We sell toys and simple gadgets to first-time pilots, who carry them in a coat pocket and watch the flight on a phone. We need a foldable camera quadcopter drone for this range.

1. Volume is 300,000 a year. It is a cheap product, and cost decides wherever safety doesn't.
2. Folded, with nothing taken off, it fits in 150 x 110 x 60 mm. It opens and folds by hand, and stays open in flight and shut in a pocket.
3. Flying mass is 93 g, with battery and camera.
4. It hovers for 12 minutes on one charge.
5. The user changes the battery without tools and can't put it in upside down. It charges outside the aircraft from our Micro-USB lead, within two hours, and never when too cold or too hot.
6. It carries our 1080p camera module, 8.5 mm square on a flat ribbon. The user aims it by hand, anywhere from level to straight down, and it stays there. The picture goes to the phone by WiFi.
7. The pilot can tell nose from tail by a blue light.
8. A blade that meets a finger gives way. If a rotor is blocked, all motors stop within half a second.
9. An open arm takes a child's hand, 15 N up or down at the rotor.
10. It is flown indoors and in calm, dry weather.
11. It obeys our existing 2.4 GHz remote.

We run a plastics and assembly plant. The toy trade's usual suppliers are open to us: pressings, castings, turned and machined parts, printed parts, rubber, foam, circuit boards, motors, cells and fasteners.

---

**What 93 g and twelve minutes ask of the propellers**

Each rotor carries 23 g, or 0.23 N. Ideal hover power is T^1.5 / √(2ρA). With a 116 mm propeller that is 0.23^1.5 / √(2 x 1.2 x 0.0106) = 0.7 W a rotor. This power rises as the diameter falls, so 58 mm propellers would need twice as much from the same cell. I take 116 mm. A single 3.7 V, 0.9 Ah lithium cell weighs 18 g and holds 3.3 Wh.

**Four arms on two levels**

Fixed arms lose at once, because two 116 mm discs side by side are already 232 mm wide. The arms must fold along the hull, the front pair rearward and the rear pair forward, and there they overlap.

On one level the arms would lie side by side. That adds a 13.4 mm arm to each flank and makes the folded width about 118 mm, over the limit. So the rear arms lie 24.5 mm lower and fold first, and the front arms close over them. The price is a fixed order of folding, and 29 mm legs under the front rotors. Two small feet carry the tail.

Open, the rotors stand 225 mm apart on the diagonal. Discs on the same side keep 32 mm between them.

**A motor that lies down**

At this volume and price I choose brushed coreless motors, 8 x 16 mm. They turn far too fast for this propeller, so they need a reduction.

An upright motor with a spur gear is the obvious layout. Motor and shaft are 21 mm long, though, and a rear pod is 15 mm high with its underside 4.5 mm above the ground. The motor would reach below the feet. A pod 21 mm high instead would lift the folded rear blades from 25 to 31 mm, into the front arms at 29 mm.

So the motor lies in the arm, and a 7-tooth pinion drives a 35-tooth crown gear, 5 to 1:

- **Torque.** The motor gives 3.7 V / 5,236 rad/s = 0.71 mN·m per amp. At 1 A, times 5 and less about a quarter for losses, the rotor gets 2.7 mN·m. Hover takes an estimated 2.4.
- **Speed.** At 7,400 rpm the motor turns at 37,000. That needs 2.7 V, plus 1.4 A x 0.7 ohm = 1.0 V, which is all the cell's 3.7 V. The motor is rated at 1 A, so full throttle is for short climbs.
- **Bearings.** The 1.5 mm stainless shaft runs in two flanged nylon bushes. Ball bearings would be 2.4 million a year, for loads near 1 N.

Lift draws the gear's hub against the upper bush. The shaft's end float is only 0.2 mm, so a fixture must set the gear on the shaft.

**Blades that give way and fold**

One-piece propellers would reach 58 mm past the folded rotors at both ends and make the package about 210 mm long. Each blade therefore turns freely on a post of the hub. Rotation pulls it straight, a finger pushes it back, and folded it lies along the arm. The blades are polypropylene, which bends before it breaks. Two screws free a damaged pair.

The front tips sweep just over the edge of the nose. The gap is about 3.5 mm as drawn, and an estimated 1 mm with all the play against it.

**Holding an arm open without a spring**

Metal pins and torsion springs would add eight pieces to each aircraft. Instead a round knuckle turns on a 5.8 mm post of the lower shell, and a plastic leaf of the upper shell presses on a cam at its foot.

The leaf is 4 x 2 mm and 14 mm long: 3 x 2,300 x 2.67 / 14³ = 6.7 N/mm. Bent by 0.5 mm on a 38° flank, with the tooth's centre 5.25 mm from the pivot, it would give 3.35 x 0.78 x 5.25 = 14 mN·m. I count on 12, since its root gives a little too. The rotor's peak reaction is 5.7. The same cam holds the arm folded.

A 15 N hand at a rear rotor bends the root by about 1.1 N·m. Its channel is only 6.1 mm high, so its side walls are 2.7 mm thick, and the stress is about 31 MPa beside the slot for the leads. The front root is 7.8 mm high, and with 1.6 mm walls sees about 1,040 / 36 = 29 MPa.

**Mouldings that do the joining**

At 300,000 a year, moulds pay for every plastic piece. Vacuum forming would make a light skin but no posts, bosses or bearing seats. The shells, arms and covers are ABS, with most walls about 1 mm thick and drafted.

Two shells close on the four arm posts and the nose. Six screws go in from below, four of them through the hollow posts, so the hinges need no fasteners of their own. A blue polycarbonate lens is trapped between the shells at the nose, with a small LED board behind it.

**A pack that goes in one way**

The cell sits in a welded tray that slides in at the tail. The two lower corners of tray and bay are cut by 3.2 mm, so an inverted pack stops at the mouth. A tongue of the tray's floor is the latch.

A small board in the pack carries the Micro-USB socket and the charger, which reads a thermistor and works only from 3 to 45 °C. Spin-up draws 8.3 A, so each pole has two pins rated at 6.3 A.

**A camera aimed by friction**

A motorised tilt would add mass and a drive, and the brief asks only for hand aiming. The camera's trunnions turn in split eyes, each with a 3 x 1 mm O-ring squeezed by 20 %. A loop in the ribbon allows the tilt.

**Wires past a hinge**

Motor leads run inside the arms and come up through a slot beside the knuckle. They pass round the hinge to the flight board, with slack for the fold. The slot is 4.3 x 1.8 mm, so the leads come with their flat plug already on.

The flight board reads each motor's current. A blocked motor would draw 3.7 / 0.7 = 5.3 A. The controller holds it to 2 A, and stops all four if that lasts 0.3 s.

**Order of assembly and service**

1. Build each arm: gear and shaft from below, propeller pressed on from above, then, upside down, motor and cover with three screws.
2. Screw the battery plug and flight board into the lower shell, then set in light board and lens.
3. Drop the arms on their posts, fit the video board, and plug in the leads.
4. Lower the upper shell, drive six screws, and snap the power key in from above.
5. Fit the camera and its carrier, then slide in the pack.

An arm is changed by undoing the six shell screws and one plug.

**Check against the brief**

The model below still lacks two changes named here: the steeper, deeper cam, and a charging cut-off below 45 °C. Both hold up its release.

- **Volume:** moulding suits it, with a mould for every plastic piece we make; cavities and cycle times are to be worked out. **Cost:** not costed, which must be done before release. No bearing or hinge spring is bought.
- **Folded size:** met, at 132 x 91 x 53 mm over blades, pods and lens.
- **Arms stay put:** missed. By calculation the cam holds against the rotor when new, 12 mN·m against 5.7. But ABS that stays bent can lose half its force in months, which leaves 6 and next to nothing in hand. The cam's flanks must be steeper than 38°, and deeper, so that the tooth doesn't rest on their rounded crest. The angle, the depth and the leaf's further bend over the crest are to be worked out, and tested on aged shells; folding, now 0.4 N at the rotor, then takes a firmer hand. The hold in a pocket is to be tested.
- **Flying mass 93 g:** missed. My estimate is about 109 g, with most walls already near the least we can mould. Full throttle lifts an estimated 168 g, so it still climbs. I know no cheap way to shed 16 g: will you accept about 109 g?
- **Twelve minutes:** to be tested. A 0.8 Ah cell, at an estimated 3.9 A of hover, would last 12.3 minutes with nothing held back for the landing, so it might well fall short. The cell therefore holds 0.9 Ah: with its extra 2 g, twelve minutes at 4.0 A take 0.8 Ah and leave 0.1. It is 28 mm wide, and the tray has 30 mm inside.
- **Battery change and upside-down stop:** met. Finger and thumb free the latch. Inverted, with 0.8 mm of play all round, the pack's corners still catch by 3.2 - 3 x 0.8 = 0.8 mm.
- **Charging:** at 0.5 A the cell would take 1.8 hours plus the slow finish, so the charger is set to 0.7 A. A plain USB port gives only 0.5 A, so the instructions ask for a 1 A adapter. 0.9 Ah / 0.7 A = 1.3 hours, which leaves 0.7 for the slow finish; two hours is to be tested. The temperature guard is not yet right: such cells usually charge up to 45 °C, so its upper limit must drop by the thermistor's error. The pack has no charge lamp.
- **Camera:** range met, 0 to 92°. The 8.5 mm module has an 8.7 mm seat. Its hold in flight and the WiFi picture are to be tested.
- **Blue nose light:** fitted, with none at the tail. The top of the body has a blue window too, which must change colour if trials at flying distance show that it confuses.
- **Blades give way:** each swings back past 90°, but the blow at 45 m/s tip speed is to be tested. **Blocked rotor:** 0.3 s by design, to be tested.
- **15 N at the rotor:** to be tested. The arm's 31 MPa is under ABS's yield of about 40, but leaves out the notch at the slot. The hinge passes the moment to the shells as about 150 N on each thrust face, and I haven't proved those. Both stresses must be worked out first.
- **Dry use:** met, with no seals. **Remote:** pairing to be tested.

Other weak spots are the small nose clearance, some rock in the plastic hinges, and motors that run without speed feedback. The clearance needs a tolerance sum that includes warped blades before release, the other two a flight test.

design.py (build123d, millimetres) builds the pieces and their assembly, and ends with product, the parts list, where each made piece names the folder of its shop programs. Its other words: bodies: what moves as one, the first standing still; joins: how the copies of a body hold; joints: a tree, each at 0 in the pose drawn; after: joints that move first; holds_by: the pair that keeps a setting, or hand, or load; stops: copies that meet at the end of a range; couples: gears, screws, belts and cables; followers: pushed along until they touch; cables: drawn only; order: each copy with the way it comes from, and how far; show: about six seconds of the product at work; comes_out: pulls right out; limbs: a latch, tab or flap that bends as part of its piece; yearly: how many are made in a year; spec: the ratings, loads, sizes and flows of such a product; drives: what moves each axis; tools: tool points with their payload; balances: it walks, flies, swims or balances. Part 1 of 3:

FILE: design.py
"""Folding camera quadcopter. The nose points to -y, the aircraft's left side is +x."""

import functools
import math

from build123d import *


# Moulding
WALL = 1.0
ROOF_WALL = 1.05
TALL_WALL = 1.1
THIN = 0.95
DRAFT = 0.6
SHELL_DRAFT = 1.0
SHUT_OFF = 3
PLAY = 0.2  # across a slot or pocket that holds a board or a bought part
GEAR_PRESS, HUB_PRESS, RIB_PRESS, GLUE_LINE = 0.04, 0.02, 0.1, 0.05  # interference of the gears, of the hub under its knurl and over crush ribs; a glued seam

# Tapping screws 1.4 x 4 for one cross driver: countersunk in the arms, pan-head elsewhere
SCREW_D, SCREW_LENGTH, HEAD_D, HEAD_HIGH, SUNK_HEAD_D, SUNK_HEAD_HIGH = 1.4, 4, 2.7, 1.15, 2.6, 0.7
PILOT_D, PILOT_DEEP, CLEAR_D, COUNTERBORE_D = 1.1, 4, 1.6, 3.1
BOSS_D, TOWER_D = 3.1, 5.0

# Body
SEAM_Z, HULL_SEAM_Z = 41, 21.5
NOSE_Y, NOSE_R = -70.3, 55
NECK_Y, STEP_Y, TAIL_Y = -48, -7.5, 52
HULL_HALF = 17.9
# Canopy rows: y, height of the spine, crease x and z, width of the crease's facet, crown of the shoulder x and z, half width
CANOPY = [(-74, 45.3, 7.4, 44.9, 4.0, 15.8, 47.0, 22.4), (-62, 46.6, 9.0, 45.8, 3.2, 16.0, 47.9, 25.0), (-48, 47.8, 10.2, 46.8, 2.3, 16.2, 49.0, 27.4),
          (-30, 48.5, 11.0, 47.4, 1.4, 15.8, 49.0, 28.4), (-10, 48.5, 11.5, 47.4, 1.0, 14.8, 48.3, 28.2), (10, 47.8, 11.7, 46.8, 0.9, 14.6, 47.6, 27.5),
          (32, 46.0, 11.7, 45.1, 0.9, 14.6, 45.9, 27.0), (56, 43.2, 11.7, 42.5, 0.9, 14.6, 43.3, 26.5)]
# Chin rows: y, height of the keel, bottom of the cheek x and z, fullness, half width
CHIN = [(-74, 38.0, 16.4, 35.4, 2.0, 22.4), (-62, 34.4, 16.4, 32.6, 2.4, 25.0), (-48, 30.9, 16.0, 30.6, 3.2, 27.4),
        (-30, 30.2, 16.0, 30.1, 4.0, 28.4), (-10, 30.2, 16.0, 30.1, 4.0, 28.2)]
SHOULDER_CUT, CHIN_CUT = (31, -18), [(31, -25), (16, -13)]
WAIST_Y, TAIL_HALF = 26, 14.3
TAIL_TOP, TAIL_FOOT = (41.5, 45), (50, 27)
LUG_CAP = [(15, 22.6), (29.6, 26.2, 3), (29.6, 38.5, 4), (17, TAIL_Y, 1.5)]
LUG_ROOF, LUG_BLEND = [(30, 23.6), (15, 28.6)], 1
LUG_CUP = [(14.5, 22.8), (28, 26.2, 5), (28, 37, 5), (14.5, 51.6)]
BELLY_Z, BELLY_CHAMFER, TUNNEL_HALF, LUG_FLOOR = 5.05, 3.8, 18, 5.8
VENT_X, VENT_YS, VENT_SIZE = 14.7, (2, 13, 24), 3.2
FOOT_AT, FOOT_D, BELLY_WINDOW = (12, 42), 3.8, (-14.6, 14.6, -5, 36)
NOSE_SCREW_AT = (19, -54)

# Power key and top light
KEY_Y, KEY_D, KEY_TOP, KEY_PLAY = -9.7, 8.6, 48.5, 0.12
KEY_SLEEVE_Z, KEY_LEG_WIDE, KEY_BARB, KEY_BARB_HIGH, KEY_SWING, PLUNGER_D, KEY_FLOAT = 41, 3, 0.4, 1.2, 3.8, 2.4, 0.2
WINDOW_YS, WINDOW_WIDE, WINDOW_TOPS = (1.5, 21.5), 5.6, (48.3, 47.2)

# Nose light
LOBE_X, LOBE_WIDE, LOBE_HIGH, WAIST_HIGH = 16.6, 5.9, 5.2, 2.6
LENS_BULGE, LENS_SPAN, LENS_R, LENS_FLANGE, LENS_PLAY = 1.5, 27, 12, (46, 6.2), 0.15
LIGHT_BOARD, LIGHT_BOARD_Y, LIGHT_BOARD_Z, LIGHT_RIB_X, LIGHT_NOTCH, LIGHT_PAD_X = (39, 7), -61.5, 40.6, 9, (1.3, 1.4), 1.8

# Arms, with z from the arm's underside and x from the rotor's axis
ARM_WIDE, ARM_HIGH, ARM_OFFSET, ARM_BLEND = 13.4, 12.3, 4.5, 0.7
ROOT_TOP, ROOT_SIDE, ELBOW, NOTCH = 11.3, 4.3, 9, (23, 27)
ROOT_ROOF, ROOT_LENGTH = 1.2, 25.5  # the root's thick walls bear a hand's 15 N at the rotor
# pivot, pivot to rotor, bearing of the rotor when open, fold, underside, underside of the root, ramp up to the root, side walls of the root, bearing of the detent's finger
FRONT = dict(pivot=(21.5, -26), length=74.5, bearing=-35.3, fold=123, z=29, root=3.5, ramp=(15, 20), wall=1.6, finger=180, hand=1)
REAR = dict(pivot=(23, 33), length=79.5, bearing=35, fold=-120, z=4.5, root=5.2, ramp=(25, 30), wall=2.7, finger=-115, hand=-1)
POST_D, POST_PLAY, KNUCKLE_D, KNUCKLE_TOP_D, END_PLAY, ARM_GAP, SPIGOT = 5.8, 0.1, 8.8, 8.2, 0.05, 0.15, 0.9
# The detent presses an arm on either stop with 12 mN m and lets go at 30, against 6 mN m from its rotor or its weight
CAM_R, CAM_HIGH, CAM_FLANK, CAM_CREST = 4.85, 2.4, 38, 0.3
FINGER_WIDE, FINGER_THICK, FINGER_GAP, TOOTH_R, TOOTH_RELIEF, PRELOAD, TOOTH_LIFT = 4, 2, 0.3, 0.7, 0.55, 0.5, 0.3
FINGER_FREE, FINGER_SWING = 14, 4.2  # its free length, and the angle it bends through
SEAT_D, SEAT_GAP, COLLAR_D, STOP_GAP, OPEN_STOP, FOLDED_STOP = 7.9, 50, 8.2, 0.03, 7.7, 8.3
LEAD_TURN_R = 4.9  # the leads wind round the seat as the arm folds
LEAD_SLOT, LEAD_SLOT_R, LEAD_SLOT_ANGLE, LEAD_SLOT_TURN = (4.3, 1.8), 6.5, -41, -34  # passes the motor's plug on its leads
POD_D, POD_NOSE, POD_NOSE_R, POD_PAD_WIDE, POD_PAD_Z, SOCKET_WIDE, SOCKET_Z = 18.8, 11.6, 4.5, 10.6, (5, 11.2), 6, (6, 10)
POD_PROFILE = [(9.25, 11.5), (8.4, 12.5), (7.8, 12.7), (7.4, 14.6), (6.9, 15), (5.9, 15), (5.4, 13.9)]
POD_CEILING = [(8.3, 11.1), (6.8, 11.9), (6.4, 12.9)]
ARM_VENT_XS, ARM_VENT_Y, ARM_VENT_D = (-11, -16, -21), 2.9, 2.6
CLIP_XS, CLIP_HIGH, CLIP_FOOT = (-13.4, -9.8), 9, (0.8, 2.6)
POD_RIB_X, POD_RIB_PROUD, POD_RIB_HIGH = -8.6, 0.6, 11.2
CRADLE_XS, CRADLE_PINCH, COVER_SCREW_XS, ROOT_SCREW, COVER_END = (-13.5, -23.5), 0.2, (9.7, -30), (12.5, -0.4), 7.5
LEG_RIB_XS, LEG_RIB_Z = (0, 4.9), 4.3
LEG_TOP, LEG_TIP, LEG_FOOT, LEG_BLEND = (0.2, 8.1, 4.6), (2.8, 6.8, 2.4), 2.5, 1.4  # from x, to x, half width; the foot's height

# Rotor drive: coreless motor 8 x 16, pinion and crown gear
MOTOR_D, MOTOR_LENGTH, MOTOR_SHAFT_D, MOTOR_SHAFT_LENGTH, MOTOR_X, MOTOR_Z = 8, 16, 0.8, 5, -9.3, 6.2
MODULE, PINION_TEETH, CROWN_TEETH, SHIFT, BACKLASH, PRESSURE = 0.3, 7, 35, 0.45, 0.04, 20  # the backlash is what is left with the shaft down on the cover
PINION_TIP_R, PINION_ROOT_R, PINION_LENGTH, PINION_X = 1.42, 0.8, 3, -7.3
CROWN_RS, CROWN_TIPS, CROWN_ROOT, CROWN_WEB, CROWN_HUB_D = (5.15, 6.15), (0.98, 1.05), 1.62, 1, 3.8
SHAFT_D, SHAFT_LENGTH, SHAFT_CHAMFER = 1.5, 20, 0.2
# The lift draws the gear's hub against the upper bush; its weight or a push sets the shaft's foot on the cover, and the hub stays clear of the lower bush
FLOAT_ABOVE, FLOAT_BELOW, CROWN_HUB_GAP = 0.05, 0.15, 0.45
BUSH_D, BUSH_BORE, BUSH_LENGTH, BUSH_FLANGE_D, BUSH_FLANGE = 4.4, 1.65, 4.2, 5.6, 0.8
LOWER_BUSH_Z, UPPER_BUSH_Z = 5.4, 11.7

# Propeller, with z from the blades' plane
BLADE_Z, BLADE_PIVOT, PROPELLER_R = 20.6, 7, 58
EYE_D, EYE_THICK, BLADE_POST_D, BLADE_PLAY, TONGUE = 7, 1.4, 3, 0.15, 7.5
HUB_WIDE, HUB_PLATE, HUB_COLUMN_D, HUB_SOCKET_Z, CAP_HIGH, CAP_RECESS = 7.4, 1.2, 4.4, -4.1, 2.55, 0.3
# The blades are moulded straight, so that the front ones pass the nose. At rest their tips hang 2.2 lower in the pivots' play; they are drawn level
# Blade rows: distance from the pivot, leading edge, trailing edge, pitch angle, camber
BLADE = [(-14, -5, 5, 0, 0), (-7, -5, 5, 0, 0), (-1, -5.2, 5.6, 1, 0), (4, -6, 7, 8, 0.2), (9, -6.4, 8.2, 17, 0.6), (15, -6, 7.9, 20, 0.8),
         (23, -5.2, 7, 19, 0.7), (32, -4.3, 6.2, 16, 0.55), (42, -3.4, 5.3, 13, 0.4), (52, -2.5, 4.4, 11, 0.3), (62, -1.8, 3.5, 10, 0.2)]
BLADE_PLAN = [(2, -2), (6.5, -6.2, 6), (PROPELLER_R - BLADE_PIVOT, -2.2, 2.6), (PROPELLER_R - BLADE_PIVOT, 4.1, 3), (9, 8, 7), (2, 2)]
BLADE_THICK, BLADE_EDGE = 1.0, 0.6
ROTOR_ANGLES = {"FL": 50, "FR": 126, "RL": 129, "RR": 49}

# Camera
CAMERA_AT = (-55.5, 17)
CAMERA_WIDE, CAMERA_HIGH, CAMERA_DEEP, CAMERA_R, CAMERA_PANEL = 20, 12.4, 7.8, 2.4, (16, 9)
BARREL_D, BEZEL_D, SENSOR, SENSOR_THICK = 7, 8.4, 8.5, 2.6
CAMERA_SCREWS, SENSOR_Y = [(-7.3, -2.2), (7.3, -2.2)], -4.4
TRUNNION_D, CHEEK_BORE, CHEEK_XS, CHEEK_R = 4.4, 4.6, (10.3, 13.1), 4
RING_BORE, RING_CORD, RING_GROOVE = 3, 1, 1.35  # greased O-rings 3 x 1, squeezed 20 %, hold the tilt with about 10 mN m
CARRIER_SLOPE = [(NECK_Y, 10.5), (-41, 6.2)]
CARRIER_SCREWS = [(12.6, -43.5), (-12.6, -43.5), (13, -21)]
RIBBON_WIDE, TILT, TILT_STOP_X, TILT_STOP_Y = 6, 92, 6, 6.3

# Boards
BOARD_THICK = 0.8
FLIGHT_BOARD, FLIGHT_BOARD_YS, FLIGHT_BOARD_Z = 28, (-17, 39), 26
FLIGHT_HOLES, BOARD_HOLE_D = [(x, y) for x in (-11.4, 11.4) for y in (-14.4, 36.4)], 1.7
MOTOR_SOCKETS = {"FL": (10.6, -9), "FR": (-10.6, -9), "RL": (10.6, 31), "RR": (-10.6, 31)}
LIGHT_SOCKET, VIDEO_SOCKET, BATTERY_PADS, ANTENNA_PAD = (6.2, -14.4), (-11.2, 11), [(-7, -14.6), (-2.4, -14.6)], (0, 37)
BAROMETER_AT, BAROMETER_HOLE_D, BAROMETER_FOAM_D, BAROMETER_RING, BAROMETER_LID, TOP_LED_AT = (-2.6, 19.4), 4.6, 10.6, 1.5, 2, (0.4, 13.6)
# Sockets: ways, pitch, length, width, height. Molex Pico-EZmate for the motors, PicoBlade for light and video
EZMATE_2, PICOBLADE_2, PICOBLADE_4 = (2, 1.2, 4.2, 4.5, 1.4), (2, 1.25, 4.25, 3.2, 4.2), (4, 1.25, 6.75, 3.2, 4.2)
EZMATE_PLUG, EZMATE_FLOOR, PLUG_PROUD, LEAD_D, BATTERY_LEAD_D, SIGNAL_LEAD_D = (3.6, 3.9, 1.2), 0.35, 1.6, 0.7, 1.2, 0.55
VIDEO_BOARD, VIDEO_BOARD_Y, VIDEO_BOARD_Z, VIDEO_HOLES = (19, 26), -28, 14.2, [(-7, -10.5), (7, 10.5)]
SWITCH_SIZE, SWITCH_BODY, SWITCH_HIGH, SWITCH_TRAVEL = (4.2, 3.2), 1.7, 2.5, 0.25
HARNESS_HOLE = (-9, 3, -25, -19)

# Battery
BAY_HALF, BAY_ZS, BAY_KEY, BAY_DRAFT, BAY_PLAY, BULKHEAD = 16.75, (6.25, 20), 3.2, 0.55, 0.2, 1.25
PACK_SEAM_Z, PACK_END_Y, TAB_END_Y, TAB_THICK, GRIP_WIDE = 17.8, 53, 58, 1.8, 14
LATCH_ROOT_Y, LATCH_Y, LATCH_WIDE, LATCH_THICK, LATCH_SLIT, LATCH_BARB, LATCH_SWING, TAB_TRAVEL = 37, 48.5, 10, 1.3, 1.1, 0.7, 5.8, 2.5
CELL, CELL_Y, PAD, PAD_R, PAD_Y = (28, 40, 8), 31.5, (20, 20, 2), 1.5, 26.5
SLOT, SLOT_XS, SLOT_YS, CHARGER_SLOT_Y = (2.4, 10), (-10, -6, -2, 2, 6, 10), (17.5, 29.5, 41.5), 4
PACK_BOARD, PACK_BOARD_Z, LEDGE_X, PACK_SOCKET_DEEP, USB_SIZE, USB_WINDOW = (29, 16), 10.6, 13.4, 8.5, (7.5, 5, 2.5), (8.2, 3.1)
CELL_PADS, THERMISTOR_PAD, LEAD_NOTCH = [(-9.5, 13.7), (-4.9, 13.7)], (-1.4, 13.7), (-10.8, -0.4, 14.6)
PLUG_X, PLUG_BODY, USB_X, PINS, PIN_PITCH, PIN_SIDE, PIN_LENGTH, FUNNEL = -7, 4.4, 7, 4, 2.54, 0.64, 6.5, 0.5
PLUG_EAR_X, PLUG_EAR_Y = 7.1, -3.1

BAY_MID = sum(BAY_ZS) / 2
CASE_FRONT_Y = STEP_Y + BAY_PLAY
PACK_BOARD_Y = CASE_FRONT_Y + THIN + 0.15
PLUG_Z = PACK_BOARD_Z + BOARD_THICK + PIN_PITCH / 2
PLUG_SCREWS = [(PLUG_X + side * PLUG_EAR_X, STEP_Y + PLUG_EAR_Y) for side in (1, -1)]
FLIGHT_TOP = FLIGHT_BOARD_Z + BOARD_THICK
SHELF_Z = FRONT["z"] + FRONT["root"] - ARM_GAP
LUG_Z = REAR["z"] + REAR["root"] - ARM_GAP
LUG_CAP_Z = REAR["z"] + ROOT_TOP + 2 * ARM_GAP
KEY_CATCH = KEY_SLEEVE_Z - KEY_FLOAT - KEY_TOP
FINGER_R = CAM_R - TOOTH_LIFT - PRELOAD
RING_X = sum(CHEEK_XS) / 2
COVER_FLOOR_Z = LOWER_BUSH_Z - BUSH_LENGTH - 0.1
SHAFT_Z = COVER_FLOOR_Z + FLOAT_BELOW
RATIO = CROWN_TEETH // PINION_TEETH


def tan(degrees):
    return math.tan(math.radians(degrees))


def polar(radius, degrees, centre=(0, 0)):
    return centre[0] + radius * math.cos(math.radians(degrees)), centre[1] + radius * math.sin(math.radians(degrees))


def rect(x0, x1, y0, y1, radius=0):
    return [(x0, y0, radius), (x1, y0, radius), (x1, y1, radius), (x0, y1, radius)]


def centred(wide, high, radius=0, at=(0, 0)):
    return rect(at[0] - wide / 2, at[0] + wide / 2, at[1] - high / 2, at[1] + high / 2, radius)


def both(half):
    """An outline and its mirror image in x, joined."""
    return [*half, *[(-c[0], *c[1:]) for c in reversed(half)]]


def outline(corners, inset=0.0, z=0.0):
    """A closed outline through corners (x, y) or (x, y, radius), drawn in by inset."""
    points = [Vector(c[0], c[1], z) for c in corners]
    turn = math.copysign(1, sum(a.cross(b).Z for a, b in zip(points, points[1:] + points[:1])))
    spans = []
    for k, (corner, point) in enumerate(zip(corners, points)):
        come, go = (point - points[k - 1]).normalized(), (points[(k + 1) % len(points)] - point).normalized()
        inward = Vector(0, 0, turn).cross(come + go) / (1 + come.dot(go))
        point, convex = point + inward * inset, math.copysign(1, come.cross(go).Z * turn)
        if len(corner) < 3 or not corner[2]:
            spans.append([point])
            continue
        radius = max(corner[2] - convex * inset, 0.15)
        leg = radius * abs(come.cross(go).Z) / (1 + come.dot(go))
        spans.append([point - come * leg, point + (inward - inward.normalized()) * radius * convex, point + go * leg])
    edges = []
    for span, following in zip(spans, spans[1:] + spans[:1]):
        edges += [Edge.make_three_point_arc(*span)] if len(span) == 3 else []
        edges.append(Edge.make_line(span[-1], following[0]))
    return Wire(edges)


def drafted(corners, z0, z1, draft=DRAFT, inset=0.0, past=0.0, plane=Plane.XY):
    """An extrusion that has its outline at z0 and narrows toward z1. It starts `past` before z0."""
    start = z0 - math.copysign(past, z1 - z0)
    ends = [outline(corners, inset - past * tan(draft), start), outline(corners, inset + abs(z1 - z0) * tan(draft), z1)]
    return Solid.make_loft([plane * end for end in ends], ruled=True)


def along_y(corners, y0, y1, draft=DRAFT, inset=0.0, past=0.0):
    """The same from an outline in x and z."""
    return drafted(corners, -y0, -y1, draft, inset, past, Plane.XZ)


def across(corners, x0=-60, x1=60, inset=0.0):
    """A side profile in y and z, extruded along x."""
    return drafted(corners, x0, x1, 0, inset, 0, Plane.YZ)


def pin(at, z0, z1, d, draft=DRAFT, plane=Plane.XY):
    """A round boss or core pin of diameter d at z0, which narrows toward z1."""
    base = Plane(plane.from_local_coords((*at, z0)), x_dir=plane.x_dir, z_dir=plane.z_dir * math.copysign(1, z1 - z0))
    high = abs(z1 - z0)
    return Solid.make_cone(d / 2, d / 2 - high * tan(draft), high, base) if draft else Solid.make_cylinder(d / 2, high, base)


def turned(profile, at=(0, 0, 0)):
    """A profile of (radius, z), revolved."""
    with BuildPart() as part:
        with BuildSketch(Plane.XZ):
            Polygon(*profile, align=None)
        revolve(axis=Axis.Z)
    return Pos(*at) * part.part.solid()


def pair(*shapes):
    """Features of the left side, with those of the right."""
    return [s for shape in shapes for s in (shape, shape.mirror(Plane.YZ))]


def screw_way(at, head_z, from_z, plane=Plane.XY):
    """Counterbore and clearance hole for a screw that is driven upward."""
    return [pin(at, head_z, from_z, COUNTERBORE_D, -DRAFT, plane), pin(at, head_z - 0.5, head_z + WALL + 0.1, CLEAR_D, 0, plane)]


def countersink(at):
    """The same for a flush head of 90 degrees."""
    mouth, hole = SCREW_D / 2 + SUNK_HEAD_HIGH, CLEAR_D / 2
    return turned([(0, -0.1), (mouth + 0.1, -0.1), (hole, mouth - hole), (hole, WALL + 0.1), (0, WALL + 0.1)], at)


# ---------------------------------------------------------------- where the arms lie

def reach(arm):
    """From the pivot to the rotor, along the arm's axis."""
    return math.sqrt(arm["length"] ** 2 - ARM_OFFSET ** 2)


def heading(arm):
    return arm["bearing"] + arm["hand"] * math.degrees(math.asin(ARM_OFFSET / arm["length"]))


def on_arm(arm, x, y, fold=0):
    """Where a point of the left arm's plan lies, at that fold."""
    return polar((y - ARM_OFFSET) * arm["hand"], heading(arm) + fold + 90, polar(x + reach(arm), heading(arm) + fold, arm["pivot"]))


def arm_plan(arm):
    """The arm between knuckle and pod. Its outer side leaves the knuckle on a tangent."""
    x, half = -reach(arm), ARM_WIDE / 2
    elbow = (ELBOW, -half - ARM_OFFSET)
    touch = math.degrees(math.atan2(elbow[1], elbow[0]) - math.acos((KNUCKLE_D / 2 - 0.3) / math.hypot(*elbow)))
    return [polar(KNUCKLE_D / 2 - 0.3, touch, (x, ARM_OFFSET)), (x + ELBOW, -half, 4), (-4, -half), (-4, half),
            (x + NOTCH[1], half, 2), (x + NOTCH[0], ROOT_SIDE, 2), (x + 1.8, ROOT_SIDE)]


def post_top(arm):
    return arm["z"] + ROOT_TOP + END_PLAY


def detent_cam(arm):
    """The land on the knuckle's foot, about the pivot, with the arm along x. Open or folded, the finger's tooth presses on one of its flanks."""
    opened = arm["hand"] * (arm["finger"] - heading(arm))
    flanks = []
    for angle, side in ((opened, -1), (opened - abs(arm["fold"]), 1)):
        touch = polar(-TOOTH_R, angle - side * CAM_FLANK, polar(FINGER_R + PRELOAD + TOOTH_R, angle))
        flanks.append([polar(along, angle + side * (90 - CAM_FLANK), touch) for along in (-1, 6)])
    with BuildPart() as cam:
        with BuildSketch(Plane.XY.offset(arm["root"])) as plan:
            Polygon((0, 0), *flanks[1], *flanks[0][::-1], align=None)
            Circle(CAM_R, mode=Mode.INTERSECT)
            fillet(plan.vertices().sort_by_distance((0, 0, 0))[-2:], CAM_CREST)
        extrude(amount=CAM_HIGH)
    return cam.part.solid()


def finger_place(arm):
    return Location((*arm["pivot"], 0), arm["finger"])


def detent_finger(arm, roof_z):
    """A leaf that hangs from the upper shell beside a knuckle. It is drawn as moulded: in place, the cam bends its tip out by PRELOAD."""
    tip, half = arm["z"] + arm["root"] + FINGER_GAP, FINGER_WIDE / 2
    with BuildPart() as finger:
        add(drafted(rect(FINGER_R, FINGER_R + FINGER_THICK, -half, half, 0.3), tip + CAM_HIGH, roof_z, -DRAFT))
        add(drafted(rect(FINGER_R + TOOTH_RELIEF, FINGER_R + FINGER_THICK, -half, half, 0.3), tip + CAM_HIGH, tip))
        add(turned([(0, tip), (TOOTH_R - 0.4, tip), (TOOTH_R, tip + 0.5), (TOOTH_R, tip + CAM_HIGH), (0, tip + CAM_HIGH)], (FINGER_R + TOOTH_R, 0, 0)))
        add(drafted(rect(0, FINGER_R + 1, -half, half), tip + FINGER_FREE, roof_z, 0))  # ties its root to the seat
    return finger_place(arm) * finger.part.solid()


def pivot_post(arm, floor_z):
    """Hollow post with its thrust collar."""
    at, seat, top = arm["pivot"], arm["z"] + arm["root"] - END_PLAY, post_top(arm)
    neck_r = POST_D / 2 - (top - 0.3 - seat) * tan(DRAFT)
    with BuildPart() as post:
        add(pin(at, seat, floor_z, COLLAR_D, -DRAFT))
        add(turned([(0, seat), (POST_D / 2, seat), (neck_r, top - 0.3), (neck_r - 0.25, top), (0, top)], at))
    return post.part.solid()


def pivot_seat(arm, roof_z):
    """Ribbed seat over a knuckle, with the boss that the pivot's screw goes into. It is open toward the detent's finger."""
    top, rim = post_top(arm), SEAT_D / 2 - THIN / 2
    with BuildPart() as seat:
        add(pin((0, 0), top, roof_z, SEAT_D, -DRAFT))
        add([pin((0, 0), top, roof_z, SEAT_D - 2 * TALL_WALL), drafted([(0, 0), polar(SEAT_D, -SEAT_GAP), polar(SEAT_D, SEAT_GAP)], top, roof_z)], mode=Mode.SUBTRACT)
        add([drafted(rib, top + 1, roof_z, -DRAFT) for rib in (rect(-rim, 0, -THIN / 2, THIN / 2), centred(THIN, 2 * rim))])
        add(pin((0, 0), top - SPIGOT, roof_z, BOSS_D - 0.1, -DRAFT))
    return finger_place(arm) * seat.part.solid()


# ---------------------------------------------------------------- the body's skin

def mirrored_wire(y, middle, sides, steps):
    """A section at y from its left side: the edge across the middle, and runs of (points, tangents)."""
    edges = [middle]
    for s in (1, -1):
        for points, tangents in sides:
            points = [Vector(s * x, y, z) for x, z in points]
            pace = lambda k: (points[k + 1] - points[k]).length / (steps[k + 1] - steps[k])
            ways = tangents and [Vector(s * x, 0, z) * pace(k) for (x, z), k in zip(tangents, (0, -2))]
            edges.append(Edge.make_spline(points, ways, parameters=steps, scale=False) if tangents else Edge.make_line(*points))
    x, z = sides[-1][0][-1]
    return Wire([*edges, Edge.make_line((x, y, z), (-x, y, z))])


@functools.cache
def canopy(wall):
    """The back: a crowned middle panel between two creases, and the shoulders."""
    sections, foot, roof = [], SEAM_Z - 0.3, wall * ROOF_WALL / WALL
    for y, spine, crease, crease_z, facet, crown, crown_z, half in CANOPY:
        half, high = half - wall, crown_z - roof - foot
        crease += 0.35 * wall
        inner, outer = (crease, crease_z - roof), (crease + facet, crown_z - roof - 0.13 * (crown - crease - facet))
        shoulder = [outer, *[(crown + (half - crown) * polar(1, a)[1], foot + high * polar(1, a)[0]) for a in (0, 25, 50, 72, 90)]]
        panel = Edge.make_three_point_arc((-crease, y, inner[1]), (0, y, spine - roof), (crease, y, inner[1]))
        sections.append(mirrored_wire(y, panel, [([inner, outer], None), (shoulder, [(1, 0.22), (0.03, -1)]), ([shoulder[-1], (half + 1, 10 - wall)], None)],
                                      [0, 2.6, 7.4, 12, 15.5, 18]))
    return Solid.make_loft(sections)


@functools.cache
def chin(wall):
    """The underside of the nose."""
    sections, foot = [], SEAM_Z + 0.3
    for y, keel, cheek, cheek_z, full, half in CHIN:
        half, deep = half - wall, foot - cheek_z - 1.04 * wall
        rounds = [polar(1, a) for a in (0, 22, 45, 68, 90)]
        scale_of = lambda c, s: (abs(c) ** full + abs(s) ** full) ** (-1 / full)
        side = [(cheek + (half - cheek) * s * scale_of(c, s), foot - deep * c * scale_of(c, s)) for c, s in rounds]
        under = [(-cheek, y, side[0][1]), (-6, y, keel + 1.04 * wall - 0.15 * (keel - cheek_z)), (0, y, keel + 1.04 * wall)]
        under += [(-x, y, z) for x, y, z in under[1::-1]]
        sections.append(mirrored_wire(y, Edge.make_spline([Vector(p) for p in under], [Vector(1, 0, 0)] * 2, parameters=[0, 10, 16, 22, 32], scale=False),
                                      [(side, [(1, 0), (0.03, 1)]), ([side[-1], (half + 0.3, 46 + wall)], None)], [0, 4, 8, 12, 16]))
    return Solid.make_loft(sections)


def nose_round(inset, z1):
    """The nose's curve in plan, drafted away from the seam."""
    way = math.copysign(1, z1 - SEAM_Z)
    d = 2 * (NOSE_R - inset + 3 * tan(SHELL_DRAFT))
    return pin((0, NOSE_Y + NOSE_R), SEAM_Z - 3 * way, z1, d, SHELL_DRAFT)


def before_nose(inset, z1):
    return drafted(rect(-40, 40, -90, -58), SEAM_Z, z1, 0, past=2).cut(nose_round(inset, z1 + math.copysign(1, z1 - SEAM_Z)))


def step_y(z):
    """The seam between the shells on the body's side. It leans so that the moulds shut on it."""
    return STEP_Y + 0.1 + (SEAM_Z - z) * tan(SHUT_OFF)


def hull_step():
    """All that lies under the canopy ahead of the hull."""
    return across([(-95, 0), (step_y(0), 0), (step_y(SEAM_Z), SEAM_Z), (-95, SEAM_Z)])


def lug_cap(wall):
    with BuildPart() as cap:
        add(drafted(both(LUG_CAP), LUG_CAP_Z, 32, SHELL_DRAFT, wall, past=4 * wall))
        add(along_y(both([(LUG_ROOF[0][0] + 5, 5), (LUG_ROOF[0][0] + 5, LUG_ROOF[0][1] - 5 / 3), LUG_ROOF[1]]), 15, 60, 0, wall), mode=Mode.INTERSECT)
        if not wall:
            fillet([edge for edge in cap.edges() if edge.bounding_box().min.Z > LUG_ROOF[0][1] - 0.1 and abs(edge.center().X) > HULL_HALF - 1], LUG_BLEND)
    return cap.part.solid()


@functools.cache
def upper_form(wall):
    """The upper shell's outside, or with a wall the room in it."""
    plan = both([(SHOULDER_CUT[0], -80), SHOULDER_CUT, (HULL_HALF, STEP_Y + 0.4), (HULL_HALF, WAIST_Y, 20), (TAIL_HALF, TAIL_Y + 2)])
    slope = (TAIL_TOP[0] - TAIL_FOOT[0]) / (TAIL_TOP[1] - TAIL_FOOT[1])
    tail = [(-95, 5), (TAIL_FOOT[0], 5), TAIL_FOOT, (TAIL_TOP[0] + 10 * slope, TAIL_TOP[1] + 10), (-95, TAIL_TOP[1] + 10)]
    with BuildPart() as form:
        add(drafted(plan, HULL_SEAM_Z, 52, SHELL_DRAFT, wall * TALL_WALL / WALL, past=6 * wall))
        add(across(tail, inset=wall), mode=Mode.INTERSECT)
        add(canopy(wall), mode=Mode.INTERSECT)
        add(before_nose(wall, 55), mode=Mode.SUBTRACT)
        add(lug_cap(wall * TALL_WALL / WALL))
    return form.part.solid()


def tunnel_clearance():
    return along_y(both([(TUNNEL_HALF + 0.3, 5), (TUNNEL_HALF + 0.05, HULL_SEAM_Z)]), 10, 70, 0)


def dog_bone(y0, y1, inset=0.0, draft=DRAFT):
    """The nose light's outline, two lobes and a waist, drawn along y."""
    def loop(y, inset):
        lobe = [(LOBE_X + (LOBE_WIDE - inset) * c, (LOBE_HIGH - inset) * s) for c, s in (polar(1, a) for a in (105, 70, 35))]
        quarter = [(0, WAIST_HIGH - inset), (6, WAIST_HIGH + 0.25 - inset), (10.5, WAIST_HIGH + 1.2 - inset), *lobe]
        top = [(-LOBE_X - LOBE_WIDE + inset, 0), *[(-x, z) for x, z in quarter[:0:-1]], *quarter, (LOBE_X + LOBE_WIDE - inset, 0)]
        return Wire([Edge.make_spline([Vector(s * x, y, SEAM_Z + 0.1 + s * z) for x, z in top], [Vector(0, 0, s), Vector(0, 0, -s)], scale=False) for s in (1, -1)])
    return Solid.make_loft([loop(y0, inset), loop(y1, inset + abs(y1 - y0) * tan(draft))], ruled=True)


def lens_opening():
    return dog_bone(-74, NOSE_Y + 6, 0, 0).cut(behind_nose(WALL + 0.3))


def window_plan():
    return rect(-WINDOW_WIDE / 2, WINDOW_WIDE / 2, *WINDOW_YS, 1)


def key_bore(z):
    """The sleeve's bore has the key's own draft."""
    return KEY_D + 2 * KEY_PLAY + 2 * (KEY_TOP - WALL - z) * tan(DRAFT)


def key_way():
    low, high = KEY_SLEEVE_Z - 1, KEY_TOP - WALL
    return turned([(0, low), (key_bore(low) / 2, low), (key_bore(high) / 2, high), (key_bore(high) / 2, high + 3), (0, high + 3)], (0, KEY_Y, 0))


def make_upper_shell():
    board_top = LIGHT_BOARD_Z + LIGHT_BOARD[1] / 2
    with BuildPart() as inside:
        add(pair(pivot_seat(FRONT, 50), pivot_seat(REAR, 30), pin(NOSE_SCREW_AT, SEAM_Z, 50, BOSS_D, -DRAFT)))
        add(pin((0, KEY_Y), KEY_SLEEVE_Z, 50, key_bore(KEY_SLEEVE_Z) + 2 * THIN, -DRAFT))  # guides the key
        add(drafted(centred(THIN, 3, 0, (0, LIGHT_BOARD_Y)), board_top + 0.1, 50, -DRAFT))
    with BuildPart() as shell:
        add(upper_form(0))
        add([hull_step(), tunnel_clearance(), upper_form(WALL)], mode=Mode.SUBTRACT)
        add([feature & upper_form(WALL / 2) for feature in inside.solids()])
        for arm, roof_z in ((FRONT, 50), (REAR, 30)):
            over_roof = pin(arm["pivot"], post_top(arm) + 2, 55, 2 * KNUCKLE_D, 0).cut(upper_form(WALL / 2))
            add(pair(detent_finger(arm, roof_z).cut(over_roof)))
        for at, z in ((FRONT["pivot"], post_top(FRONT) - SPIGOT), (REAR["pivot"], post_top(REAR) - SPIGOT), (NOSE_SCREW_AT, SEAM_Z)):
            add(pair(pin(at, z - 0.1, z + PILOT_DEEP + 0.5, PILOT_D, 0)), mode=Mode.SUBTRACT)
        add(pair(*[drafted(centred(VENT_SIZE, VENT_SIZE, 1.2, (VENT_X, y)), 44, 50, 0) for y in VENT_YS]), mode=Mode.SUBTRACT)
        add([key_way(), drafted(window_plan(), 44, 50, 0), lens_opening()], mode=Mode.SUBTRACT)
    return shell.part


def key_slits():
    """They free the key's two legs from its skirt."""
    return pair(drafted(rect(KEY_LEG_WIDE / 2, KEY_LEG_WIDE / 2 + WALL, -KEY_D, KEY_D), -WALL, KEY_CATCH - KEY_BARB_HIGH - 1, -SHUT_OFF))


def make_power_key():
    """It is pushed in from above, until the barbs of its two legs spring out under the sleeve."""
    key, foot, tip = KEY_D / 2, KEY_CATCH - KEY_BARB_HIGH, FLIGHT_TOP + SWITCH_HIGH - KEY_TOP
    skirt = key_bore(KEY_TOP + foot) / 2 - KEY_PLAY
    barb = key_bore(KEY_SLEEVE_Z) / 2 + KEY_BARB
    with BuildPart() as part:
        with BuildSketch(Plane.XZ):
            Polygon((0, 0), (key - 0.35, 0), (key, -0.3), (key, -WALL), (skirt, foot), (skirt - THIN + 0.05, foot), (key - THIN - 0.07, -WALL), (0, -WALL), align=None)
        revolve(axis=Axis.Z)
        ring = turned([(key - 0.3, KEY_CATCH), (barb, KEY_CATCH), (barb, KEY_CATCH - 0.3), (skirt - 0.05, foot), (key - 0.3, foot)])
        add([ring & drafted(centred(KEY_LEG_WIDE, 2 * KEY_D), 0, tip, 0), pin((0, 0), tip, -WALL, PLUNGER_D, -DRAFT)])
        add([slit.cut(pin((0, 0), 0, tip, KEY_D - 3 * THIN, 0)) for slit in key_slits()], mode=Mode.SUBTRACT)
    return part.part


def bay(inset=0.0, y0=STEP_Y, y1=TAIL_Y):
    """The battery bay between y0 and y1, drawn in by inset. It narrows toward the nose. Its two cut corners stop a pack that is upside down at the mouth."""
    (low, high), half = BAY_ZS, lambda z: BAY_HALF - abs(z - PACK_SEAM_Z) * tan(DRAFT)
    section = both([(half(low) - BAY_KEY, low), (half(low + BAY_KEY), low + BAY_KEY), (BAY_HALF, PACK_SEAM_Z), (half(high), high, 0.6)])
    return along_y(section, y1, y0, BAY_DRAFT, inset + (TAIL_Y - y1) * tan(BAY_DRAFT))


def belly_z(y):
    return BELLY_Z + (TAIL_Y - y) * tan(BAY_DRAFT)


def deck_z(y):
    return BAY_ZS[1] + TALL_WALL - (TAIL_Y - max(y, STEP_Y)) * tan(BAY_DRAFT)


def neck(wall, z0, z1):
    """The narrow body under the chin."""
    return drafted(rect(-HULL_HALF, HULL_HALF, NECK_Y, STEP_Y + 4, 2), z0, z1, -DRAFT, wall * TALL_WALL / WALL - (z0 - CAMERA_AT[1]) * tan(DRAFT))


def behind_neck():
    return across([(step_y(0) - 0.1, 0), (70, 0), (70, 50), (step_y(50) - 0.1, 50)])


@functools.cache
def chin_form(wall):
    with BuildPart() as form:
        add(drafted(both([(CHIN_CUT[0][0], -80), *CHIN_CUT]), SEAM_Z, 25, SHELL_DRAFT, wall, past=wall))
        add(chin(wall), mode=Mode.INTERSECT)
        add(before_nose(wall, 22), mode=Mode.SUBTRACT)
    return form.part.solid()


def front_slot():
    """Room for the front arm's root. Its front edge is the arm's open stop."""
    side = -ARM_WIDE / 2 - STOP_GAP + FRONT["root"] * tan(DRAFT)
    inner, outer = (on_arm(FRONT, -reach(FRONT) + u, side) for u in (0, 45))
    return drafted([inner, outer, (outer[0], STEP_Y + 3), (inner[0], STEP_Y + 3)], SHELF_Z, 50, -DRAFT)


def rear_stops():
    """The ribs that the rear arm's root meets when it is folded, and when it is open."""
    gap, wall = STOP_GAP - REAR["root"] * tan(DRAFT), TUNNEL_HALF - 0.5
    x, y = on_arm(REAR, -reach(REAR) + FOLDED_STOP, ROOT_SIDE + gap, REAR["fold"])
    start, end = (on_arm(REAR, *c[:2]) for c in arm_plan(REAR)[:2])
    way = math.degrees(math.atan2(end[1] - start[1], end[0] - start[0]))
    at = polar(gap, way + 90, polar(OPEN_STOP, way, start))
    plans = [(wall, y - 1.1), (x, y - 0.5), (x, y + 0.7), (wall, y + 0.1)], [at, polar(1.6, way, at), (wall, 47.9), (wall, 45.3)]
    return [drafted(plan, LUG_Z, LUG_CAP_Z - 0.2, past=3).cut(drafted(rect(10, 35, 15, 55), LUG_Z, 0, 0).cut(drafted(LUG_CUP, LUG_Z, LUG_FLOOR, 6, WALL / 2, past=1))) for plan in plans]


def cheek(z1):
    """Half of one eye for the camera: the half above its axis, or the half below."""
    (y, z), way = CAMERA_AT, math.copysign(1, z1 - CAMERA_AT[1])
    with BuildPart() as half:
        add(across([(y - CHEEK_R, z - way), (NECK_Y + 0.5, z - way), (NECK_Y + 0.5, z1), (y - CHEEK_R, z + way * (CHEEK_R - 0.2), CHEEK_R)]))
        add(drafted(rect(*CHEEK_XS, y - 6, NECK_Y + 2), z, z1 + way, DRAFT) if way < 0 else along_y(rect(*CHEEK_XS, z - 1, z1 + 1), NECK_Y + 1, y - 6), mode=Mode.INTERSECT)
        add(drafted(rect(0, 20, y - 8, NECK_Y + 3), z, z - 3 * way, 0), mode=Mode.SUBTRACT)
        add(pin(CAMERA_AT, 5, 20, CHEEK_BORE, 0, Plane.YZ), mode=Mode.SUBTRACT)
    return half.part.solid()


def carrier_room():
    """What the camera carrier takes of the body."""
    return across([(-70, 0), (STEP_Y - BULKHEAD + 0.2, 0), (STEP_Y - BULKHEAD - 0.1, CAMERA_AT[1]), (-70, CAMERA_AT[1])])


def plug_window():
    return along_y(centred(PINS * PIN_PITCH + PLAY, PIN_PITCH + PLAY, 0, (PLUG_X, PLUG_Z)), STEP_Y + 0.5, STEP_Y - BULKHEAD - 0.5, 0)


def plug_boss(at):
    """It takes the screw through one ear of the battery plug, level with the pins."""
    x, y = at
    plan = [(x - BOSS_D / 2, STEP_Y - 0.5), (x - BOSS_D / 2, y - BOSS_D / 2, 1.4), (x + BOSS_D / 2, y - BOSS_D / 2, 1.4), (x + BOSS_D / 2, STEP_Y - 0.5)]
    return drafted(plan, PLUG_Z + WALL / 2, deck_z(STEP_Y) - 0.3, -SHELL_DRAFT)


def belly_windows():
    """One cools the pack. The other takes the latch's barb."""
    latch = rect(-LATCH_WIDE / 2 - 0.5, LATCH_WIDE / 2 + 0.5, LATCH_Y - 9, LATCH_Y + PLAY, 1)
    return [drafted(window, 4, 9, 0) for window in (rect(*BELLY_WINDOW, 3), latch)]


def deck_windows():
    """They lighten the deck between the battery and the boards."""
    windows = [rect(-14.8, 14.8, -5.5, 8.5, 2.5), rect(-14.8, 14.8, 11, 32, 2.5), rect(-8.5, 8.5, 34.5, 45, 2.5), rect(-13.5, 13.5, 40, 48, 2.5),
               rect(-3.5, 14.8, -40, -26.5, 2.5), rect(-14.8, -5.5, -35.5, -27, 2), rect(-9, 9, -45.3, -42, 1.5), rect(-8, 4, -17.5, -13.3, 2), rect(*HARNESS_HOLE, 1.5)]
    return [drafted(window, 18.5, 22, 0) for window in windows]


def vent_slots(z0, z1, rows):
    """Rows along the cell, and a short one at the charger."""
    places = [*[(x, y) for x in SLOT_XS for y in rows], *[(x, CHARGER_SLOT_Y) for x in SLOT_XS if x > 0]]
    return [drafted(centred(*SLOT, 1, at), z0, z1, 0) for at in places]


def lower_screws():
    """Where the screws that close the body stand: place, the face under the head, the outside."""
    return [(FRONT["pivot"], post_top(FRONT) - SPIGOT - WALL, 28), (REAR["pivot"], post_top(REAR) - SPIGOT - WALL, 4), (NOSE_SCREW_AT, SEAM_Z - WALL, 29)]


def make_lower_shell():
    cam_z, deck, video_top = CAMERA_AT[1], deck_z(STEP_Y), VIDEO_BOARD_Z + BOARD_THICK
    section = lambda y: both([(TUNNEL_HALF - BELLY_CHAMFER, belly_z(y)), (TUNNEL_HALF - 0.01, belly_z(y) + BELLY_CHAMFER), (TUNNEL_HALF, LUG_Z), (TUNNEL_HALF - 0.13, HULL_SEAM_Z)])
    with BuildPart() as tunnel:
        add(Solid.make_loft([Plane.XZ * outline(section(y), 0, -y) for y in (STEP_Y - 3, TAIL_Y + 1)], ruled=True))
        add(across([(TAIL_Y, HULL_SEAM_Z + 1), (TAIL_Y - 0.15, LUG_Z), (TAIL_Y - 0.2, 0), (70, 0), (70, HULL_SEAM_Z + 1)]), mode=Mode.SUBTRACT)
        add(pair(drafted(LUG_CUP, LUG_Z, LUG_FLOOR, 6)))
        add(pair(drafted(LUG_CUP, LUG_Z, LUG_FLOOR + TALL_WALL, 6, WALL, past=0.1).cut(along_y(both([(TUNNEL_HALF + 0.1, 0), (TUNNEL_HALF - 0.02, LUG_Z + 1)]), 0, 60, 0))), mode=Mode.SUBTRACT)
        add(across([(-20, deck), (STEP_Y, deck), (TAIL_Y + 1, deck_z(TAIL_Y + 1)), (TAIL_Y + 1, 25), (-20, 25)], -HULL_HALF + TALL_WALL + 0.2, HULL_HALF - TALL_WALL - 0.2), mode=Mode.SUBTRACT)
        add(drafted(rect(-HULL_HALF + WALL, HULL_HALF - WALL, TAIL_Y - WALL, TAIL_Y - 0.1), deck_z(TAIL_Y) - 0.3, HULL_SEAM_Z, 0))
    with BuildPart() as front:
        add(neck(0, cam_z, 33))
        add(chin_form(0))
        add([chin_form(WALL), neck(WALL, deck, 45), behind_neck(), *pair(front_slot())], mode=Mode.SUBTRACT)
    with BuildPart() as in_nose:
        add(pair(pin(NOSE_SCREW_AT, SEAM_Z, 30, TOWER_D, -DRAFT)))
        flange_y = NOSE_Y + NOSE_R - math.sqrt((NOSE_R - 2 * WALL - 0.25) ** 2 - (LIGHT_RIB_X + WALL / 2) ** 2)
        add(pair(drafted(centred(WALL, LIGHT_BOARD_Y + 2 - flange_y, 0, (LIGHT_RIB_X, (LIGHT_BOARD_Y + 2 + flange_y) / 2)), SEAM_Z, 30, -DRAFT)))
        add(drafted(centred(30, BOARD_THICK + PLAY, 0, (0, LIGHT_BOARD_Y - BOARD_THICK / 2)), LIGHT_BOARD_Z - LIGHT_BOARD[1] / 2 + LIGHT_NOTCH[1] - 0.3, 45, -DRAFT), mode=Mode.SUBTRACT)
    with BuildPart() as shell:
        add(tunnel.part)
        add(carrier_room(), mode=Mode.SUBTRACT)
        add(front.part.cut(drafted(rect(-30, 30, STEP_Y - BULKHEAD, 10), 10, deck - 0.5, 0)))
        add(drafted(rect(-HULL_HALF + TALL_WALL, HULL_HALF - TALL_WALL, NECK_Y + TALL_WALL, STEP_Y - BULKHEAD - 0.1, 1), cam_z, deck - TALL_WALL, 2, past=1), mode=Mode.SUBTRACT)
        add([feature & chin_form(WALL / 2) for feature in in_nose.solids()])
        add(pair(pivot_post(FRONT, SHELF_Z - 1.3), pivot_post(REAR, BELLY_Z + 1.2), cheek(cam_z + CHEEK_R + 0.6)))
        # The wall behind each front arm
        add(pair(drafted(rect(HULL_HALF - TALL_WALL, HULL_HALF + 0.1, -18.5, STEP_Y + 2), SHELF_Z, SEAM_Z - 0.1, past=1.2).cut(behind_neck())))
        add(pair(*rear_stops()))
        add(pair(drafted(rect(HULL_HALF - 2 * TALL_WALL - 0.1, HULL_HALF - TALL_WALL - 0.1, -2, 20), deck - 0.3, HULL_SEAM_Z + 1.2, 0)))  # lip
        add([pin(at, FLIGHT_BOARD_Z, deck - 0.3, BOSS_D + 0.2, -SHELL_DRAFT) for at in FLIGHT_HOLES])
        add([pin((0, KEY_Y), FLIGHT_BOARD_Z, deck - 0.3, 2, -SHELL_DRAFT), *[plug_boss(at) for at in PLUG_SCREWS]])  # the post backs the board under the power switch
        add([pin(at, cam_z, cam_z + 3, BOSS_D + 0.6, -DRAFT) for at in CARRIER_SCREWS])
        add([pin(at, deck - 0.3, cam_z + PILOT_DEEP + WALL, BOSS_D) for at in CARRIER_SCREWS])
        add([pin((x, VIDEO_BOARD_Y + y), video_top, deck - 0.5, BOSS_D, -SHELL_DRAFT) for x, y in VIDEO_HOLES])
        add(pair(pin(FOOT_AT, BELLY_Z + 0.5, 0, FOOT_D, 5)))
        add([bay(0, STEP_Y, TAIL_Y + 2), plug_window(), *belly_windows(), *deck_windows(), lens_opening()], mode=Mode.SUBTRACT)
        add(drafted(centred(RIBBON_WIDE + 1, 4, 0, (0, NECK_Y)), cam_z, deck - WALL - 0.2, 0, past=1), mode=Mode.SUBTRACT)
        for at, head_z, from_z in lower_screws():
            add(pair(*screw_way(at, head_z, from_z)), mode=Mode.SUBTRACT)
        add(pair(*[pin(arm["pivot"], post_top(arm) - SPIGOT, post_top(arm) + 1, BOSS_D + 0.1, -5) for arm in (FRONT, REAR)]), mode=Mode.SUBTRACT)
        add([pin(at, FLIGHT_BOARD_Z + 1, FLIGHT_BOARD_Z - PILOT_DEEP - 0.5, PILOT_D, 0) for at in FLIGHT_HOLES], mode=Mode.SUBTRACT)
        add([pin(at, cam_z - 1, cam_z + PILOT_DEEP, PILOT_D, 0) for at in CARRIER_SCREWS], mode=Mode.SUBTRACT)
        add([pin(at, PLUG_Z, PLUG_Z + WALL + PILOT_DEEP, PILOT_D, 0) for at in PLUG_SCREWS], mode=Mode.SUBTRACT)
        add([pin((x, VIDEO_BOARD_Y + y), video_top - 1, video_top + PILOT_DEEP + 0.3, PILOT_D, 0) for x, y in VIDEO_HOLES], mode=Mode.SUBTRACT)
    return shell.part


def carrier_form(wall):
    top, end, corner, keel = CAMERA_AT[1] + 2 * wall, STEP_Y + 6, TUNNEL_HALF - BELLY_CHAMFER, belly_z(STEP_Y)
    side = [(NECK_Y - 1, top + 2), (NECK_Y - 1, CARRIER_SLOPE[0][1] + 0.6), (*CARRIER_SLOPE[1], 4), (end + 3, belly_z(end)), (end + 3, top + 2)]
    with BuildPart() as form:
        add(drafted(rect(-HULL_HALF, HULL_HALF, NECK_Y, end, 2), CAMERA_AT[1], 4, DRAFT, wall, past=2 * wall))
        add(across(side, inset=wall), mode=Mode.INTERSECT)
        add(along_y(both([(corner - 1, keel - 1), (corner + 5, keel + 5), (corner + 5, 25)]), -60, 10, 0, wall), mode=Mode.INTERSECT)
    return form.part.solid()


def make_camera_carrier():
    cam_z = CAMERA_AT[1]
    with BuildPart() as carrier:
        add(carrier_form(0))
        add(carrier_form(THIN), mode=Mode.SUBTRACT)
        add([pin(at, cam_z, 5, TOWER_D, -DRAFT) & carrier_form(THIN / 2) for at in CARRIER_SCREWS])
        add(pair(cheek(cam_z - CHEEK_R - 0.6)))
        add(pair(drafted(rect(RING_X - 0.6, RING_X + 0.6, NECK_Y, CARRIER_SCREWS[0][1] - 2), cam_z, 5, -DRAFT) & carrier_form(THIN / 2)))  # ties each cheek to a tower
        add(pair(drafted(rect(TILT_STOP_X - 0.6, TILT_STOP_X + 0.6, CAMERA_AT[0] + TILT_STOP_Y, NECK_Y + 0.6), cam_z, CARRIER_SLOPE[0][1] + 0.3)))  # the tilt's stops
        add(across([(STEP_Y - BULKHEAD - 0.2, 0), (10, 0), (10, 25), (STEP_Y - BULKHEAD - 0.5, 25)]), mode=Mode.SUBTRACT)
        for at in CARRIER_SCREWS:
            add(screw_way(at, cam_z - WALL, 4), mode=Mode.SUBTRACT)
        with Locations((0, -25, 6.5)):
            with GridLocations(4, 13, 5, 2):
                Box(2.2, 11, 3, mode=Mode.SUBTRACT)
    return carrier.part


def lens_pillow(wall):
    """The lens's face: an ellipse in plan, turned about the line through both lobes."""
    centre, ends = NOSE_Y - LENS_BULGE + LENS_R, LOBE_X + LOBE_WIDE + 1
    face = [(ends * k / 4, centre - (LENS_R - wall) * math.sqrt(1 - (ends * k / 4 / (LENS_SPAN - 1.3 * wall)) ** 2)) for k in range(-4, 5)]
    with BuildPart() as pillow:
        with BuildSketch(Plane.XY.offset(SEAM_Z)):
            with BuildLine():
                Spline(*face)
                Polyline(face[-1], (ends, centre), (-ends, centre), face[0])
            make_face()
        revolve(axis=Axis((0, centre, SEAM_Z), (1, 0, 0)))
    return pillow.part.solid().rotate(Axis((0, centre, SEAM_Z), (1, 0, 0)), 180)


def behind_nose(depth):
    return pin((0, NOSE_Y + NOSE_R), 20, 60, 2 * (NOSE_R - depth), 0)

def make_nose_lens():
    with BuildPart() as lens:
        add(dog_bone(NOSE_Y + 8, -74, LENS_PLAY - 0.03))
        add(lens_pillow(0), mode=Mode.INTERSECT)
        add(along_y(centred(*LENS_FLANGE, 2.6, (0, SEAM_Z + 0.1)), NOSE_Y + 9, -72, 0) & behind_nose(WALL + 0.1))
        add(behind_nose(2 * WALL + 0.1), mode=Mode.SUBTRACT)
        add(dog_bone(NOSE_Y + 10, -74, 1.1) & lens_pillow(1.2), mode=Mode.SUBTRACT)
    return lens.part


def window_slab(top, bottom):
    """What lies between two depths under the top light's face."""
    (y0, y1), (z0, z1) = WINDOW_YS, WINDOW_TOPS
    z = lambda y: z0 + (z1 - z0) * (y - y0) / (y1 - y0)
    return across([(y0 - 25, z(y0 - 25) - bottom), (y1 + 25, z(y1 + 25) - bottom), (y1 + 25, z(y1 + 25) - top), (y0 - 25, z(y0 - 25) - top)])


def make_top_light_window():
    with BuildPart() as window:
        add(drafted(window_plan(), 42, 52, 0, GLUE_LINE) & window_slab(0, 1.6))
        add(drafted(window_plan(), 42, 52, 0, -0.9) & window_slab(1.35, 2.35))
        add(drafted(window_plan(), 42, 52, 0, 1.1) & window_slab(1.1, 4), mode=Mode.SUBTRACT)
    return window.part


# ---------------------------------------------------------------- arms

def arm_side(corners):
    """A side profile of the arm, in x and z."""
    return along_y(corners, -30, 30, 0)


def arm_underside(arm, lift):
    """The cover's underside, or a line that runs `lift` above it."""
    x, (high, low) = -reach(arm), arm["ramp"]
    x += lift * math.tan(math.atan2(arm["root"], low - high) / 2)
    return [(x + high, arm["root"] + lift), (x + low, lift), (30, lift)]


def arm_rim(arm, lift=WALL):
    """The arm's lower edge: the root's underside, then the top of the cover. At the root the cover lies between the walls."""
    (high, _), low, end = arm_underside(arm, lift)
    return [(-reach(arm) - 25, arm["root"]), (high + (low[0] - high) * lift / arm["root"], arm["root"]), low, end]


def arm_form(arm, wall):
    """Beam and pod, or with a wall the room in them."""
    x, low = -reach(arm), -1 - wall
    top = [(x - 10, low), (20, low), (20, ARM_HIGH - wall), (x + NOTCH[1] - 1, ARM_HIGH - wall, 0 if wall else 2), (x + NOTCH[0], ROOT_TOP - wall, 0 if wall else 2), (x - 10, ROOT_TOP - wall)]
    share = wall / THIN
    dome = [*POD_PROFILE, (0, POD_PROFILE[-1][1])] if not wall else [(r + 1 - share, z + (1 - share) * 0.8) for r, z in POD_CEILING] + [(0, POD_CEILING[-1][1] + (1 - share) * 0.8)]
    with BuildPart() as form:
        add(drafted(arm_plan(arm), 0, 14, DRAFT, wall, past=2))
        add(arm_side(top), mode=Mode.INTERSECT)
        if not wall:
            sides = [face for face in form.faces() if abs(face.normal_at().Y) > 0.3]
            fillet([edge for face in sides for edge in face.edges() if edge.bounding_box().min.Z > ROOT_TOP - 0.1], ARM_BLEND)
        add(turned([(0, low), (POD_D / 2 - wall + 0.02, low), *dome]))
    return form.part.solid()


def guard_socket(past=0.5):
    """The socket for a propeller guard in the pod's nose."""
    return drafted(rect(-SOCKET_WIDE / 2, SOCKET_WIDE / 2, *SOCKET_Z, 0.5), POD_NOSE, POD_D / 2, 2, past=past, plane=Plane.YZ)


def pod_nose(z0, z1, draft=DRAFT):
    """The pod is drawn out to an egg's point."""
    touch = math.degrees(math.acos((POD_D / 2 - POD_NOSE_R) / (POD_NOSE - POD_NOSE_R)))
    x, y = polar(POD_D / 2 - 0.05, touch)
    return drafted([(x, -y), (x + y * tan(touch), 0, POD_NOSE_R), (x, y)], z0, z1, draft)


def pod_pad():
    """It carries the guard's socket."""
    half = POD_PAD_WIDE / 2
    return drafted([(7, -half), (POD_NOSE + 0.1, 1 - half, 1.5), (POD_NOSE + 0.1, half - 1, 1.5), (7, half)], *POD_PAD_Z)


def pod_rib(z0, z1, draft=DRAFT):
    """It runs up each side of the arm, where that meets the pod."""
    half = ARM_WIDE / 2 + POD_RIB_PROUD
    return drafted(rect(POD_RIB_X, -4, -half, half, 0.4), z0, z1, draft)


def lead_slot_place(arm):
    return Location((*polar(LEAD_SLOT_R, LEAD_SLOT_ANGLE, (-reach(arm), ARM_OFFSET)), 0), LEAD_SLOT_TURN)


def cover_screws(arm):
    """Their places on the cover's underside: in the pod's nose, behind the motor, and at the root."""
    return [*[(x, 0, 0) for x in COVER_SCREW_XS], (ROOT_SCREW[0] - reach(arm), ROOT_SCREW[1], arm["root"])]


def motor_seat(x0, x1, d=MOTOR_D):
    return pin((0, MOTOR_Z), x0, x1, d, 0, Plane.YZ)
